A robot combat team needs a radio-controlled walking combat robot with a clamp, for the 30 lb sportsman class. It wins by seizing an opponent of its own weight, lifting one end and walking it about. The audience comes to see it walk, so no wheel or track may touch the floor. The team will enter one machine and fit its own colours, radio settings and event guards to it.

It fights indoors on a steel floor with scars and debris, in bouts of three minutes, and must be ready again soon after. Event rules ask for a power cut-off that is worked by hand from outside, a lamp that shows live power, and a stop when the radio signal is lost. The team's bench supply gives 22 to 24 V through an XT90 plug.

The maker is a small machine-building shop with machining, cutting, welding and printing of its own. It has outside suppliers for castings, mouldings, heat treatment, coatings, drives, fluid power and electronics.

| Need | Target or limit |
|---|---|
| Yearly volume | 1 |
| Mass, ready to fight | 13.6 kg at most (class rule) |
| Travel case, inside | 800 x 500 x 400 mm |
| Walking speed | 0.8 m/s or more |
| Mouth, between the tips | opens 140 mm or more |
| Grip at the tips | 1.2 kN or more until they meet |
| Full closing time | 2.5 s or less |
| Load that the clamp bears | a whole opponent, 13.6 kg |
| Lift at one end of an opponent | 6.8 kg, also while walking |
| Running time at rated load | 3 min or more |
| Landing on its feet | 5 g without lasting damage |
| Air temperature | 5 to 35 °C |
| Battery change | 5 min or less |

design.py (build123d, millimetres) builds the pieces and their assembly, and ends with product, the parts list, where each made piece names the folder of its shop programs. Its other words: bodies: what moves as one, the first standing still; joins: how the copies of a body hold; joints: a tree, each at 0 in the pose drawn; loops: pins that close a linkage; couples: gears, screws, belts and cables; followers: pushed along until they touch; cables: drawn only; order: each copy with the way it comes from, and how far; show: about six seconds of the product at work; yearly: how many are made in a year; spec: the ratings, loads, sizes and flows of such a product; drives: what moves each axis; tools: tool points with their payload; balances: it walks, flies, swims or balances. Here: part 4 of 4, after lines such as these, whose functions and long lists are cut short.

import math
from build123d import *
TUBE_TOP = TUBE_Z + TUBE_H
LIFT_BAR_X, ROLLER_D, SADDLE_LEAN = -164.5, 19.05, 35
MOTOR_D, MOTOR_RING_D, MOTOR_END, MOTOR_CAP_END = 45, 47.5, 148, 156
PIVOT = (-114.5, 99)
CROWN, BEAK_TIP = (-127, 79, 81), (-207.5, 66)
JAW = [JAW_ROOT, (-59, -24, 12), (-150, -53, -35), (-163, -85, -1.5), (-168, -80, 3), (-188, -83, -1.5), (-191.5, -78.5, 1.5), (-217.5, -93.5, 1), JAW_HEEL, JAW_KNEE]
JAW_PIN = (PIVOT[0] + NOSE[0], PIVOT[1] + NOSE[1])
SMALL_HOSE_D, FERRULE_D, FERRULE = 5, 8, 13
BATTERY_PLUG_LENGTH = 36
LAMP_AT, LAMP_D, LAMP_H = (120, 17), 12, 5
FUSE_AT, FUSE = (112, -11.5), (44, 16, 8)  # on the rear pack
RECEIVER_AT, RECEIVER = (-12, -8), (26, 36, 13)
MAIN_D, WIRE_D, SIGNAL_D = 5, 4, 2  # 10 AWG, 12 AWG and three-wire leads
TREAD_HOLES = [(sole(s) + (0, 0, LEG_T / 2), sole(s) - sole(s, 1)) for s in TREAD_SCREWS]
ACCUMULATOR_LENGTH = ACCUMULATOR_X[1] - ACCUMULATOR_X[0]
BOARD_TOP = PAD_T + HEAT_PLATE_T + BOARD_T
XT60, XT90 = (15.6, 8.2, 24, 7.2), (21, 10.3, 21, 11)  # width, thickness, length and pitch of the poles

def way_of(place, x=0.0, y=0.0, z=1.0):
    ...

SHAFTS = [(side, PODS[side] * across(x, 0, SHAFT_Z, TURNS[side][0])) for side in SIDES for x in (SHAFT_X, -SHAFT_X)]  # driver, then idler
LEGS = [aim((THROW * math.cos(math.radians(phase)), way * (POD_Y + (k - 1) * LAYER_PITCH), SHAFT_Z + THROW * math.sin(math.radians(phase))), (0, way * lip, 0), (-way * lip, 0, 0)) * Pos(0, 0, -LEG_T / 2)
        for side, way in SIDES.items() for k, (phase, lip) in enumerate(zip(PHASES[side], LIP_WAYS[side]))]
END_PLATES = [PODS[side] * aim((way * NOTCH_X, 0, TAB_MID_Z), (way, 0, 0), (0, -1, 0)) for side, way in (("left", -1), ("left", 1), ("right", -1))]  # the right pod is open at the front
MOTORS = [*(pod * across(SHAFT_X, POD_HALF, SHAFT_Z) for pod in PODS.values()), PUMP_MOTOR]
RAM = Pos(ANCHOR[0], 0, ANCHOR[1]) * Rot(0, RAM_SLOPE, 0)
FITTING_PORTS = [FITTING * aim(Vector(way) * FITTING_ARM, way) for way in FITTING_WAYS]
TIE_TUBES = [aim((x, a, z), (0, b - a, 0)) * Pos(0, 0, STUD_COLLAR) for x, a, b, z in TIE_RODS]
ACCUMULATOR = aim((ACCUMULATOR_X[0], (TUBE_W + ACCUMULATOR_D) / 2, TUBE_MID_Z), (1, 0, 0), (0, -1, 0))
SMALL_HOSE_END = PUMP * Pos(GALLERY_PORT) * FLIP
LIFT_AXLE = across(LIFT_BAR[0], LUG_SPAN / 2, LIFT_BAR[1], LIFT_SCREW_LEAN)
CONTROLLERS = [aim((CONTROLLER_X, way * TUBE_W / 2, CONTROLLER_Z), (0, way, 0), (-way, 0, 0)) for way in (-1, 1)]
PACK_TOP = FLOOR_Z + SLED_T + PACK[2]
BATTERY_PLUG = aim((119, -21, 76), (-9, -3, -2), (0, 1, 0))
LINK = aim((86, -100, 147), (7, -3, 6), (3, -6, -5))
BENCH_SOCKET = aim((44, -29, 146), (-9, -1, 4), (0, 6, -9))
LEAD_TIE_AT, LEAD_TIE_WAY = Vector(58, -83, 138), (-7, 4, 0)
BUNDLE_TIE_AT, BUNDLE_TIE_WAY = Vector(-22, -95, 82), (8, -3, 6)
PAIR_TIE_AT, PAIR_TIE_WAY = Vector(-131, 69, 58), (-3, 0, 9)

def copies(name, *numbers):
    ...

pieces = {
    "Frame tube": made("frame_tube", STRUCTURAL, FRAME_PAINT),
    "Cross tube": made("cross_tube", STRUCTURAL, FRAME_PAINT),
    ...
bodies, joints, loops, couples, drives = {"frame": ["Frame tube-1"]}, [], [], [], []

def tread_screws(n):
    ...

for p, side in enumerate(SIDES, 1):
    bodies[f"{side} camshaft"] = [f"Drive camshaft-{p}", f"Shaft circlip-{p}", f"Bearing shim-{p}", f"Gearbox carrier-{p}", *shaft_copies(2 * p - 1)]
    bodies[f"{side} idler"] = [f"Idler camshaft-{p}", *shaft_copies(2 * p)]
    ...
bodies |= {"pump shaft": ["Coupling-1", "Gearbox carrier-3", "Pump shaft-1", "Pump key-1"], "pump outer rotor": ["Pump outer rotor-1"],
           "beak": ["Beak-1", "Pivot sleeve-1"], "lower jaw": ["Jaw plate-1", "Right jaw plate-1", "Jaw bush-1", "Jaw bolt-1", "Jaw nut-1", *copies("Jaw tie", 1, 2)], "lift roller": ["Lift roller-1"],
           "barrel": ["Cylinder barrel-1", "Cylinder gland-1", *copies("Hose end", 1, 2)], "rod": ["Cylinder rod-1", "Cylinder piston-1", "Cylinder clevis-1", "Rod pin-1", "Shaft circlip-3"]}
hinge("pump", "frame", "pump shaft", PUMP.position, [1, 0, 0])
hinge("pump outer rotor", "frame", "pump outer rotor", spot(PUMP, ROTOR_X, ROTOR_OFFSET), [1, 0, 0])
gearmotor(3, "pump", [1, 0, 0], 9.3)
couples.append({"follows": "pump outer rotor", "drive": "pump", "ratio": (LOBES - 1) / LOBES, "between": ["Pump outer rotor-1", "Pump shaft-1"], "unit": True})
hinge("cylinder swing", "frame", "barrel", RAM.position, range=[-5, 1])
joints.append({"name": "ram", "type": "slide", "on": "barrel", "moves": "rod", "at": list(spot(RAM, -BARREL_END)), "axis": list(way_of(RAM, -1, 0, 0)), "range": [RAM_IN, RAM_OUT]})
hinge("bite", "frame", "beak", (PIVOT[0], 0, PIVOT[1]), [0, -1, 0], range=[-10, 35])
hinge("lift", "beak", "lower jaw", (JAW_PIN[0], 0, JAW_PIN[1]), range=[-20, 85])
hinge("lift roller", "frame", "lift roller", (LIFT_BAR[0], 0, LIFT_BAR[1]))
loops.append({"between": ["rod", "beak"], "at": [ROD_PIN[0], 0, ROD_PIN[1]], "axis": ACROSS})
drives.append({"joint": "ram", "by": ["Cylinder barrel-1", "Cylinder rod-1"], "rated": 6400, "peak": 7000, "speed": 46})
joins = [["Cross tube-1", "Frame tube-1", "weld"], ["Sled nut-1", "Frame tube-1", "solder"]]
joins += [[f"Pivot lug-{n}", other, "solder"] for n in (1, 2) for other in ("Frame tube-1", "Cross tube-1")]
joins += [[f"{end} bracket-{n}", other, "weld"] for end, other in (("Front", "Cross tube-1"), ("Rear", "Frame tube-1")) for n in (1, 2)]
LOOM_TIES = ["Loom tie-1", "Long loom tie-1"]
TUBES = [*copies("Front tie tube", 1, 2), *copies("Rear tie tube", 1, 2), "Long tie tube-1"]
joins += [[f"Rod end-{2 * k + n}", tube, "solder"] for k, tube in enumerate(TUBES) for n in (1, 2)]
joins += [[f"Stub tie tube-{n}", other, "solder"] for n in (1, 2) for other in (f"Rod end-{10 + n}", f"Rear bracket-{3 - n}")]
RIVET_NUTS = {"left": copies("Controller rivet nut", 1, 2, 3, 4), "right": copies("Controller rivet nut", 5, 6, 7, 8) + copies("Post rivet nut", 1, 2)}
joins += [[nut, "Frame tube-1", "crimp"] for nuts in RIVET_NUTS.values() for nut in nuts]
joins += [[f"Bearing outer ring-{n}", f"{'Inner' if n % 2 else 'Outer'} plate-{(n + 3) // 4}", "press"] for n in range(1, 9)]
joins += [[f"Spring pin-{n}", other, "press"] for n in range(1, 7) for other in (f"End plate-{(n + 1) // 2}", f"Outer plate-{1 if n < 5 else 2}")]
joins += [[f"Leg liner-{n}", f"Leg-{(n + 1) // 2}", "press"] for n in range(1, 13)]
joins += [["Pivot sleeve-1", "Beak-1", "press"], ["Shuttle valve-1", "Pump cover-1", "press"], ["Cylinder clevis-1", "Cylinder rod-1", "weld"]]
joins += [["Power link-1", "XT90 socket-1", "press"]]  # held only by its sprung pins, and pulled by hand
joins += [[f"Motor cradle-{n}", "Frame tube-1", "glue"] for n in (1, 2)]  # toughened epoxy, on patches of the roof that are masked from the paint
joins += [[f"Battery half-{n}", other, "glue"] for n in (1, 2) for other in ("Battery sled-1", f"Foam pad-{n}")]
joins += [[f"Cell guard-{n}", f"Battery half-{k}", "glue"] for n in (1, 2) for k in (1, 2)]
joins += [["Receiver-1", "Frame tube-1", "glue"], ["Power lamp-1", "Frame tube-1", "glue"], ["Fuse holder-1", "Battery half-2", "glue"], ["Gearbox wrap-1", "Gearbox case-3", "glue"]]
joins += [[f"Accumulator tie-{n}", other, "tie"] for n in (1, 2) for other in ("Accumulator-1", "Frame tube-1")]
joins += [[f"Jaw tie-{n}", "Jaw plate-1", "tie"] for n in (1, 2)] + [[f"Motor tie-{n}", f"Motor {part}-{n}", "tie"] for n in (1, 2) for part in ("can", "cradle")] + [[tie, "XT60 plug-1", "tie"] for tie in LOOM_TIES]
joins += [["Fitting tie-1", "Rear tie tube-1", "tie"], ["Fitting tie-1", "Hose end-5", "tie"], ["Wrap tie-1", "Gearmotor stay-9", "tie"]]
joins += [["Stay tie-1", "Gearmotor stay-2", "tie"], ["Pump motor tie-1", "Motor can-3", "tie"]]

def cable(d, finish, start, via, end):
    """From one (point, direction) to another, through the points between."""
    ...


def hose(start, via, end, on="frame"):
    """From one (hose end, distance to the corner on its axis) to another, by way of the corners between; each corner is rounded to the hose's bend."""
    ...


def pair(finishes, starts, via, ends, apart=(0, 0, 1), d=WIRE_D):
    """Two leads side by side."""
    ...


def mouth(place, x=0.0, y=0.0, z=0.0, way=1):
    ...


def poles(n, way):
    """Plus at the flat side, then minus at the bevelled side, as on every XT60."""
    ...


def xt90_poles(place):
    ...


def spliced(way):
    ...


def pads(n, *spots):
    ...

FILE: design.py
def brushes(n, *angles):
    return [mouth(MOTORS[n - 1] * Pos(0, 0, -MOTOR_END - 2) * Rot(0, 0, angle) * Rot(0, 90, 0), z=MOTOR_D / 2) for angle in angles]


def pack(x, y, way):
    return (x, y, PACK_TOP), way


def battery_poles(way):
    """Minus, then plus; the cells' leads enter at the rear, and the loom's at the front."""
    return [mouth(BATTERY_PLUG, x * XT90[3] / 2, 0, way * BATTERY_PLUG_LENGTH / 2, way) for x in (-1, 1)]


def fuse_end(way):
    return (FUSE_AT[0] + way * FUSE[0] / 2, FUSE_AT[1], PACK_TOP + FUSE[2] / 2), (way, 0, 0)


def servo_socket(x):
    return (RECEIVER_AT[0] + x, RECEIVER_AT[1] - RECEIVER[1] / 2 + 5, TUBE_TOP + RECEIVER[2] - 4), (0, 0, 1)


def header(n, x):
    return mouth(CONTROLLERS[n - 1], x, 21.5, BOARD_TOP + 3)


HOSE, RED, BLACK, BLUE = "black rubber", "#d5352b plastic", "black plastic", "#4a5fae plastic"
# Supply, 22.2 V, 84 A rated and 153 A peak: the two battery halves in series (174 A), the slow 100 A fuse inside the tube, the XT90 plug, and the XT90 link (pulled by hand, it cuts everything).
#   These leads, and those on to the splices, are 10 AWG silicone wire; at the peak they warm 4 K a second, and the fuse carries it for over a minute. Each branch is 12 AWG, and takes 60 A at most.
#   Walk controller (left side), 2 x 60 A: channel 1 is fed from the splices through XT60 1, and drives the left motor through XT60 2; channel 2 is fed from the link through XT60 6, and drives the right motor through XT60 3.
#   Pump controller (right side), channels in parallel, limited to 33 A: fed from the splices through XT60 4; to the pump motor through XT60 5. Both controllers stop at 3.3 V a cell.
#   The lamp hangs on channel 2's supply. The open XT90 socket takes a bench supply at XT60 6, after the link: with the link out it is dead, and the link shorts nothing there. The battery is drawn out to be charged.
# 5 V, 0.5 A: from the walk controller to the receiver, along its two three-wire leads; a third lead commands the pump controller. Both stop when the signal is lost.
# Oil: pump's lower port to the cylinder's cap end; pump's upper port through the cross fitting to its rod end. In the pump's cover a relief valve guards each line,
#   and the shuttle valve joins whichever is not under pressure to the accumulator, which gives and takes the rod's 11.3 cm3.
#   The three 13 mm hoses wear burst-rated woven sleeves, which are left off.
#   The loop is bled at the fitting's plug, held above the hose loops. With the ram in, a hand pump on the charging valve then brings it to 9 bar: the accumulator holds 15 cm3, and still 3.7 at full stroke.
cables = [
    hose((2, 81), [(-20, -193, 355), (16, -75, 213)], (5, 52), "barrel"),
    hose((6, 31), [(239, -54, 214)], (3, 178)),
    hose((1, 85), [(419, -98, 136), (266, 59, 139)], (4, 31), "barrel"),
    cable(SMALL_HOSE_D, HOSE, mouth(SMALL_HOSE_END, z=7 + FERRULE), [(118, 82, 88), (142, 83, 62), (158, 67, 44), (152, 51, 36)], mouth(ACCUMULATOR, z=ACCUMULATOR_LENGTH + FERRULE)),
    cable(MAIN_D, RED, pack(14, 13, (3, 0, 1)), [(37, 13, 54)], pack(60, 13, (-3, 0, 1))),
    cable(MAIN_D, RED, pack(26, -12, (3, 0, 1)), [(52, -12, 53.6)], fuse_end(-1)),
    cable(MAIN_D, RED, fuse_end(1), [(160, -12, 54), (170, -12, 65), (168, -11, 79), (157, -10, 86)], battery_poles(-1)[1]),
    cable(MAIN_D, BLACK, pack(153, -17, (3, 0, 2)), [(165, -17, 61), (165, -18, 74), (156, -19, 82)], battery_poles(-1)[0]),
    cable(MAIN_D, BLACK, battery_poles(1)[1], [(84, -30, 79), (89, -42, 128), (69, -54, 143), (56, -71, 137), (62, -89, 128)], xt90_poles(LINK)[1]),
    cable(MAIN_D, RED, xt90_poles(LINK)[0], [LEAD_TIE_AT, (22, -61, 140)], spliced(1)[1]),
    cable(MAIN_D, BLACK, battery_poles(1)[0], [(90, -48, 75), (105, -77, 104), (90, -75, 132), (60, -74, 141), (22, -53, 142)], spliced(1)[0]),
    cable(WIRE_D, BLACK, battery_poles(1)[0], [(97, -37, 69), (92, -59, 56)], poles(6, -1)[1]),
    cable(WIRE_D, RED, xt90_poles(LINK)[0], [(62, -73, 131), (86, -51, 130), (98, -56, 107), (97, -75, 88), (102, -74, 58)], poles(6, -1)[0]),
    *pair((BLACK, RED), poles(6, 1)[::-1], [(8, -75, 46), (-15, -81, 40), (-27, -73, 38)], pads(1, (31, 17), (31, -17))),
    *pair((BLACK, BLACK), poles(6, -1)[::-1], [(98, -53, 53), (97, -32, 65), (95, -25, 95), (84, -12, 115)], xt90_poles(BENCH_SOCKET), (0, -1, 1)),
    *pair((RED, BLACK), spliced(-1)[::-1], [(-46, -21, 139), (-53, -32, 127)], poles(1, -1)),
    *pair((RED, BLUE), poles(1, 1), [(8, -92, 119), (7, -107, 105), BUNDLE_TIE_AT + (0.7, 2, 0), (-60, -80, 61), (-90, -67, 47)], pads(1, (-31, 17), (-31, -17))),
    *pair((RED, BLUE), pads(1, (-52, 6), (-52, -6)), [(-110, -70, 37), (-66, -86, 53), BUNDLE_TIE_AT - (0.7, 2, 0), (11, -113, 106), (11, -89, 125), (-16, -56, 130)], poles(2, 1)),
    *pair((BLUE, RED), poles(2, -1), [(-38, 34, 149), (-21, 28, 165), (17, 22, 147), (47, 23, 146)], brushes(1, 90, 70), (0, -1, 1)),
    *pair((RED, BLUE), pads(1, (52, 6), (52, -6)), [(-16, -66, 40)], poles(3, -1), (0, 1, 1)),
    *pair((RED, BLUE), poles(3, 1), [(16, -85, 127), (0, -61, 111), (-11, -44, 87)], brushes(2, -135, -160), (1, 0, 0)),
    *pair((BLACK, RED), spliced(-1), [(-50, -7, 143)], poles(4, 1)[::-1]),
    *pair((BLACK, RED), poles(4, -1)[::-1], [(-131, 47, 109), (-124, 74, 72), (-103, 71, 43)], pads(2, (31, 17), (31, -17)), (1, 0, 1)),
    *pair((RED, "#1f8a6c plastic"), pads(2, (52, 6), (52, -6)), [(-122, 60, 42), PAIR_TIE_AT, (-139, 58, 86), (-141, 42, 114)], poles(5, -1), (1, 0, 0)),
    *pair((RED, BLUE), poles(5, 1), [(-129, 44, 202), (-113, 68, 215), (-119, 106, 201)], brushes(3, -90, -70), (1, 0, 0)),
    cable(SIGNAL_D, "#d8c4c8 plastic", servo_socket(-6), [(-24, -30, 100), (-46, -42, 114), (-76, -44, 100), (-88, -48, 78), (-76, -56, 62)], header(1, -6)),
    cable(SIGNAL_D, "#b8662e plastic", servo_socket(0), [(-20, -30, 92), (-38, -40, 94), (-60, -56, 74)], header(1, 5)),
    cable(SIGNAL_D, "#b8662e plastic", servo_socket(6), [(-8, -10, 84), (-14, 22, 70), (-22, 48, 62), (-50, 56, 58)], header(2, -5)),
    *pair((RED, BLACK), [((LAMP_AT[0] - LAMP_D / 2, LAMP_AT[1] + way * 1.1, TUBE_TOP + 1.2), (-1, 0, 0)) for way in (-1, 1)], [(80, -14, 64), (30, -34, 63), (6, -62, 58), (-33, -68, 44)], pads(1, (31, -17), (31, 17)), (0, -1, -1), SIGNAL_D),
]

ABOVE, BELOW, FRONT, REAR, LEFT, RIGHT = [0, 0, 1], [0, 0, -1], [-1, 0, 0], [1, 0, 0], [0, -1, 0], [0, 1, 0]


def put(what, way=None, travel=None):
    step = {"put": [what] if isinstance(what, str) else what}
    return step | {"from": list(way), "travel": travel} if way else step


def tied(what):
    return {"put": what, "in_place": "tied"}


def group(name, *steps):
    return {"group": name, "steps": list(steps)}


def gearmotor_copies(n):
    return [f"{name}-{n}" for name in ("Gearmotor nose", "Gearbox case", "Gearbox flange", "Motor mount", "Motor can", "Motor end cap", "Motor armature", "Gearbox carrier")] + copies("Gearmotor stay", *range(4 * n - 3, 4 * n + 1))


def face_screws(n):
    return copies("Gearmotor screw", *range(4 * n - 3, 4 * n + 1))


def bearing(n):
    return [f"Bearing {part}-{n}" for part in ("outer ring", "seals", "inner ring")]


def leg_steps(n, cams):
    """Both cams are slid into their leg on the bench, up to their lips."""
    place, screws = LEGS[n - 1], zip(tread_screws(n), TREAD_HOLES)
    return [put(f"Leg-{n}"), put(copies("Leg liner", 2 * n - 1, 2 * n), way_of(place), 15), put(f"Tread-{n}", BELOW, 60), *(put(name, way_of(place, *-along), 15) for name, (_, along) in screws),
            put(copies("Cam", *cams), way_of(place), 15)]


def pod_steps(p, out):
    """A pod is built on the bench, from its inner plate outward."""
    shafts, back = (2 * p - 1, 2 * p), -Vector(out)
    steps = [put(f"Inner plate-{p}"), put(bearing(4 * p - 3), back, 15), put(bearing(4 * p - 1), out, 15),
             group(f"gearmotor {p}", put(gearmotor_copies(p)), put(f"Drive camshaft-{p}", out, 35), put(f"Motor cradle-{p}", BELOW, 15), tied([f"Motor tie-{p}"])), put(f"@gearmotor {p}", back, 95),
             put(face_screws(p), out, 25), put(f"Idler camshaft-{p}", out, 15), put(f"Bearing shim-{p}", out, 85), put([f"End disc-{2 * n - 1}" for n in shafts], out, 85),
             put([f"Shaft key-{n}" for n in shafts], way_of(SHAFTS[2 * p - 1][1], 1, 0, 0), 10)]
    for k in range(3):
        n = 3 * p - 2 + k
        steps += [group(f"leg {n}", *leg_steps(n, [3 * shaft - 2 + k for shaft in shafts])), put(f"@leg {n}", out, 85),
                  put([f"Leg washer-{2 * shaft - 1 + k}" if k < 2 else f"End disc-{2 * shaft}" for shaft in shafts], out, 85)]
    steps += [group(f"outer plate {p}", put(f"Outer plate-{p}"), *(put(bearing(2 * n), back, 15) for n in shafts)), put(f"@outer plate {p}", out, 35), put(f"Shaft circlip-{p}", out, 20)]
    for n in ((1, 2), (3,))[p - 1]:
        way = way_of(END_PLATES[n - 1])
        steps += [put(f"End plate-{n}", way, 15), *(put(copies(name, 2 * n - 1, 2 * n), way, 25) for name in ("Spring pin", "Square washer", "End plate screw"))]
    return steps


def tie_rod(k):
    way = way_of(TIE_TUBES[k])
    return group(TUBES[k].lower(), put(TUBES[k]), put(f"Rod end-{2 * k + 1}", -way, 15), put(f"Rod end-{2 * k + 2}", way, 15))


order = [put("Frame tube-1"), put(copies("Pivot lug", 1, 2), FRONT, 50), put("Cross tube-1", FRONT, 45), put("Sled nut-1", ABOVE, 20),
         put(["Front bracket-1", "Rear bracket-1"], LEFT, 20), put(["Front bracket-2", "Rear bracket-2"], RIGHT, 20)]
for n, way in ((1, RIGHT), (2, LEFT)):
    order += [put(f"Stub tie tube-{n}", way, 15), put(f"Rod end-{10 + n}", way, 15)]
order += [put(RIVET_NUTS["left"], LEFT, 15), put(RIVET_NUTS["right"], RIGHT, 15), put(["Power lamp-1", "Receiver-1"], ABOVE, 20),
          put("Accumulator-1", RIGHT, 20), tied(copies("Accumulator tie", 1, 2)),
          group("roller", put("Lift bar-1"), put("Lift roller-1", LEFT, 50)), put("@roller", Vector(ABOVE).rotate(Axis.Y, -SADDLE_LEAN), 25), put(copies("Lift bar screw", 1, 2), way_of(LIFT_AXLE, 0, 1, 0), 25)]
for n, way in ((1, LEFT), (2, RIGHT)):
    order += [put(f"Controller pad-{n}", way, 20), put([f"Controller heat plate-{n}", f"Controller board-{n}"], way, 20), put(copies("Controller screw", *range(4 * n - 3, 4 * n + 1)), way, 20)]
order += [put("Pump post-1", RIGHT, 20), put(copies("Post screw", 1, 2), RIGHT, 20), put("Post gusset-1", ABOVE, 20), put(copies("Gusset screw", 1, 2), RIGHT, 25), put("Gusset foot screw-1", BELOW, 60),
          group("pump", put([*copies("Pump cover screw", 1, 2, 3, 4), "Pump body-1", "Pump cover-1", "Pump shaft-1", "Pump outer rotor-1", *copies("Relief valve", 1, 2), "Shuttle valve-1"]),
                put("Pump key-1", ABOVE, 10), put("Coupling-1", FRONT, 25), put("Pump spacer-1", FRONT, 70), put("Small hose end-1", BELOW, 15),
                put("Pump bolt-1", ABOVE, 20), put("Pump bolt-2", BELOW, 20), put(copies("Pump jam nut", 1, 2), FRONT, 35), put(copies("Port adapter", 1, 2), REAR, 20), put(copies("Hose end", 3, 4), REAR, 20)),
          group("power unit", put(gearmotor_copies(3)), {"put": ["Gearbox wrap-1"], "in_place": "wound"}, tied(["Wrap tie-1", "Pump motor tie-1"]), put("Pump plate-1", REAR, 20), put(face_screws(3), REAR, 25),
                put("@pump", REAR, 45), put(copies("Pump nut", 1, 2), FRONT, 20)),
          put("@power unit", RIGHT, 40), put(copies("Pump motor screw", 1, 2), LEFT, 25),
          *(put(name, ABOVE, 120) for name in copies("XT60 plug", 3, 2, 4, 5, 1) + copies("Splice", 2, 1)), put("XT60 plug-6", LEFT, 30), tied(LOOM_TIES)]
for k, way in ((0, LEFT), (1, RIGHT), (2, LEFT), (3, RIGHT)):
    order += [tie_rod(k), put(f"@{TUBES[k].lower()}", way, 25), put(f"Rod nut-{2 * k + 1}", -Vector(way), 18)]
order += [group("jaws", put("Beak-1"), put("Pivot sleeve-1", RIGHT, 30), put("Jaw bush-1", RIGHT, 15), put("Jaw plate-1", LEFT, 15), put("Right jaw plate-1", RIGHT, 15), put("Jaw bolt-1", LEFT, 45),
                put("Jaw nut-1", RIGHT, 15), tied(copies("Jaw tie", 1, 2))),
          put("@jaws", ABOVE, 90), put("Pivot pin-1", RIGHT, 60), put("Pin keeper-1", BELOW, 10), put("Keeper screw-1", RIGHT, 10),
          put([f"Cylinder {part}-1" for part in ("barrel", "gland", "piston", "rod", "clevis")], way_of(RAM, 1, 0, 0), 320),
          put("Anchor pin-1", LEFT, 80), put("Anchor clip-1", REAR, 25), put("Rod pin-1", RIGHT, 45), put("Shaft circlip-3", LEFT, 20),
          put(copies("Hose end", 1, 2), way_of(RAM), 15), tie_rod(4), put(f"@{TUBES[4].lower()}", LEFT, 260)]
for p, way, nuts in ((2, RIGHT, (4, 8, 9, 11)), (1, LEFT, (2, 6, 10, 12))):
    order += [group(f"pod {p}", *pod_steps(p, way)), put(f"@pod {p}", way, 260), put(copies("Rod nut", *nuts), way, 20)]
order += [group("fitting", put("Cross fitting-1"), *(put(name, way_of(port), 15) for name, port in zip(("Hose end-5", "Hose end-6", "Fill plug-1", "Charging valve-1"), FITTING_PORTS))), put("@fitting", [-1, 0, 2], 120), tied(["Fitting tie-1", "Hose tie-1", "Hose tie-2", "Lead tie-1", "Stay tie-1", "Bundle tie-1", "Pair tie-1"]),
          group("battery", put("Battery sled-1"), put(copies("Battery half", 1, 2), ABOVE, 20), put([*copies("Foam pad", 1, 2), "Fuse holder-1"], ABOVE, 20), put("Cell guard-1", LEFT, 10), put("Cell guard-2", RIGHT, 10)),
          put("Grommet-1", REAR, 30), put("@battery", REAR, 280), put("Sled screw-1", REAR, 15), {"put": ["Battery plug-1"], "path": [[-6, 0, 0], [0, -45, 0]]}, put(copies("XT90 socket", 1, 2), ABOVE, 120), put("Power link-1", way_of(LINK), 15)]

LIFT_POINT = [JAW_PIN[0] + JAW[4][0], 0, JAW_PIN[1] + JAW[4][1]]
product = {
    "name": "Combat robot",
    "yearly": 1,
    "pieces": pieces,
    "bodies": bodies,
    "joins": joins,
    "joints": joints,
    "loops": loops,
    "couples": couples,
    "followers": [{"joint": "lift", "between": ["Jaw plate-1", "Lift roller-1"], "toward": -1}],  # the beak's nose rocks the jaw over the lift roller; wide open, the jaw lies on the floor instead
    "drives": drives,
    "tools": [{"on": "Jaw plate-1", "at": LIFT_POINT, "payload_kg": 13.6}],  # the jaw bears a whole opponent, but the robot then tips onto its nose; as it stands it lifts one end of it, 7 kg, and at the worst of a stride 4.4
    "balances": True,
    "cables": cables,
    "order": order,
    "show": [{"move": {"left walk": -720, "right walk": -720}, "seconds": 2, "steady": True},
             {"move": {"ram": 46, "pump": 3280}, "seconds": 1.5},
             {"move": {"left walk": -1080, "right walk": -360}, "seconds": 1.2, "steady": True},
             {"move": {"ram": 0, "pump": 0}, "seconds": 1.3}],
    "spec": {"grams": 13600, "volts": 22.2, "size": [580, None, None],
             "loads": [{"on": "Jaw plate-1", "newtons": 133, "way": BELOW, "at": LIFT_POINT},  # an opponent of its own class
                       {"on": "Beak-1", "newtons": 3800, "way": ABOVE, "at": [PIVOT[0] + BEAK_TIP[0], 0, PIVOT[1] + BEAK_TIP[1]]},
                       {"joint": "left walk", "newton_metres": 17}]},
}
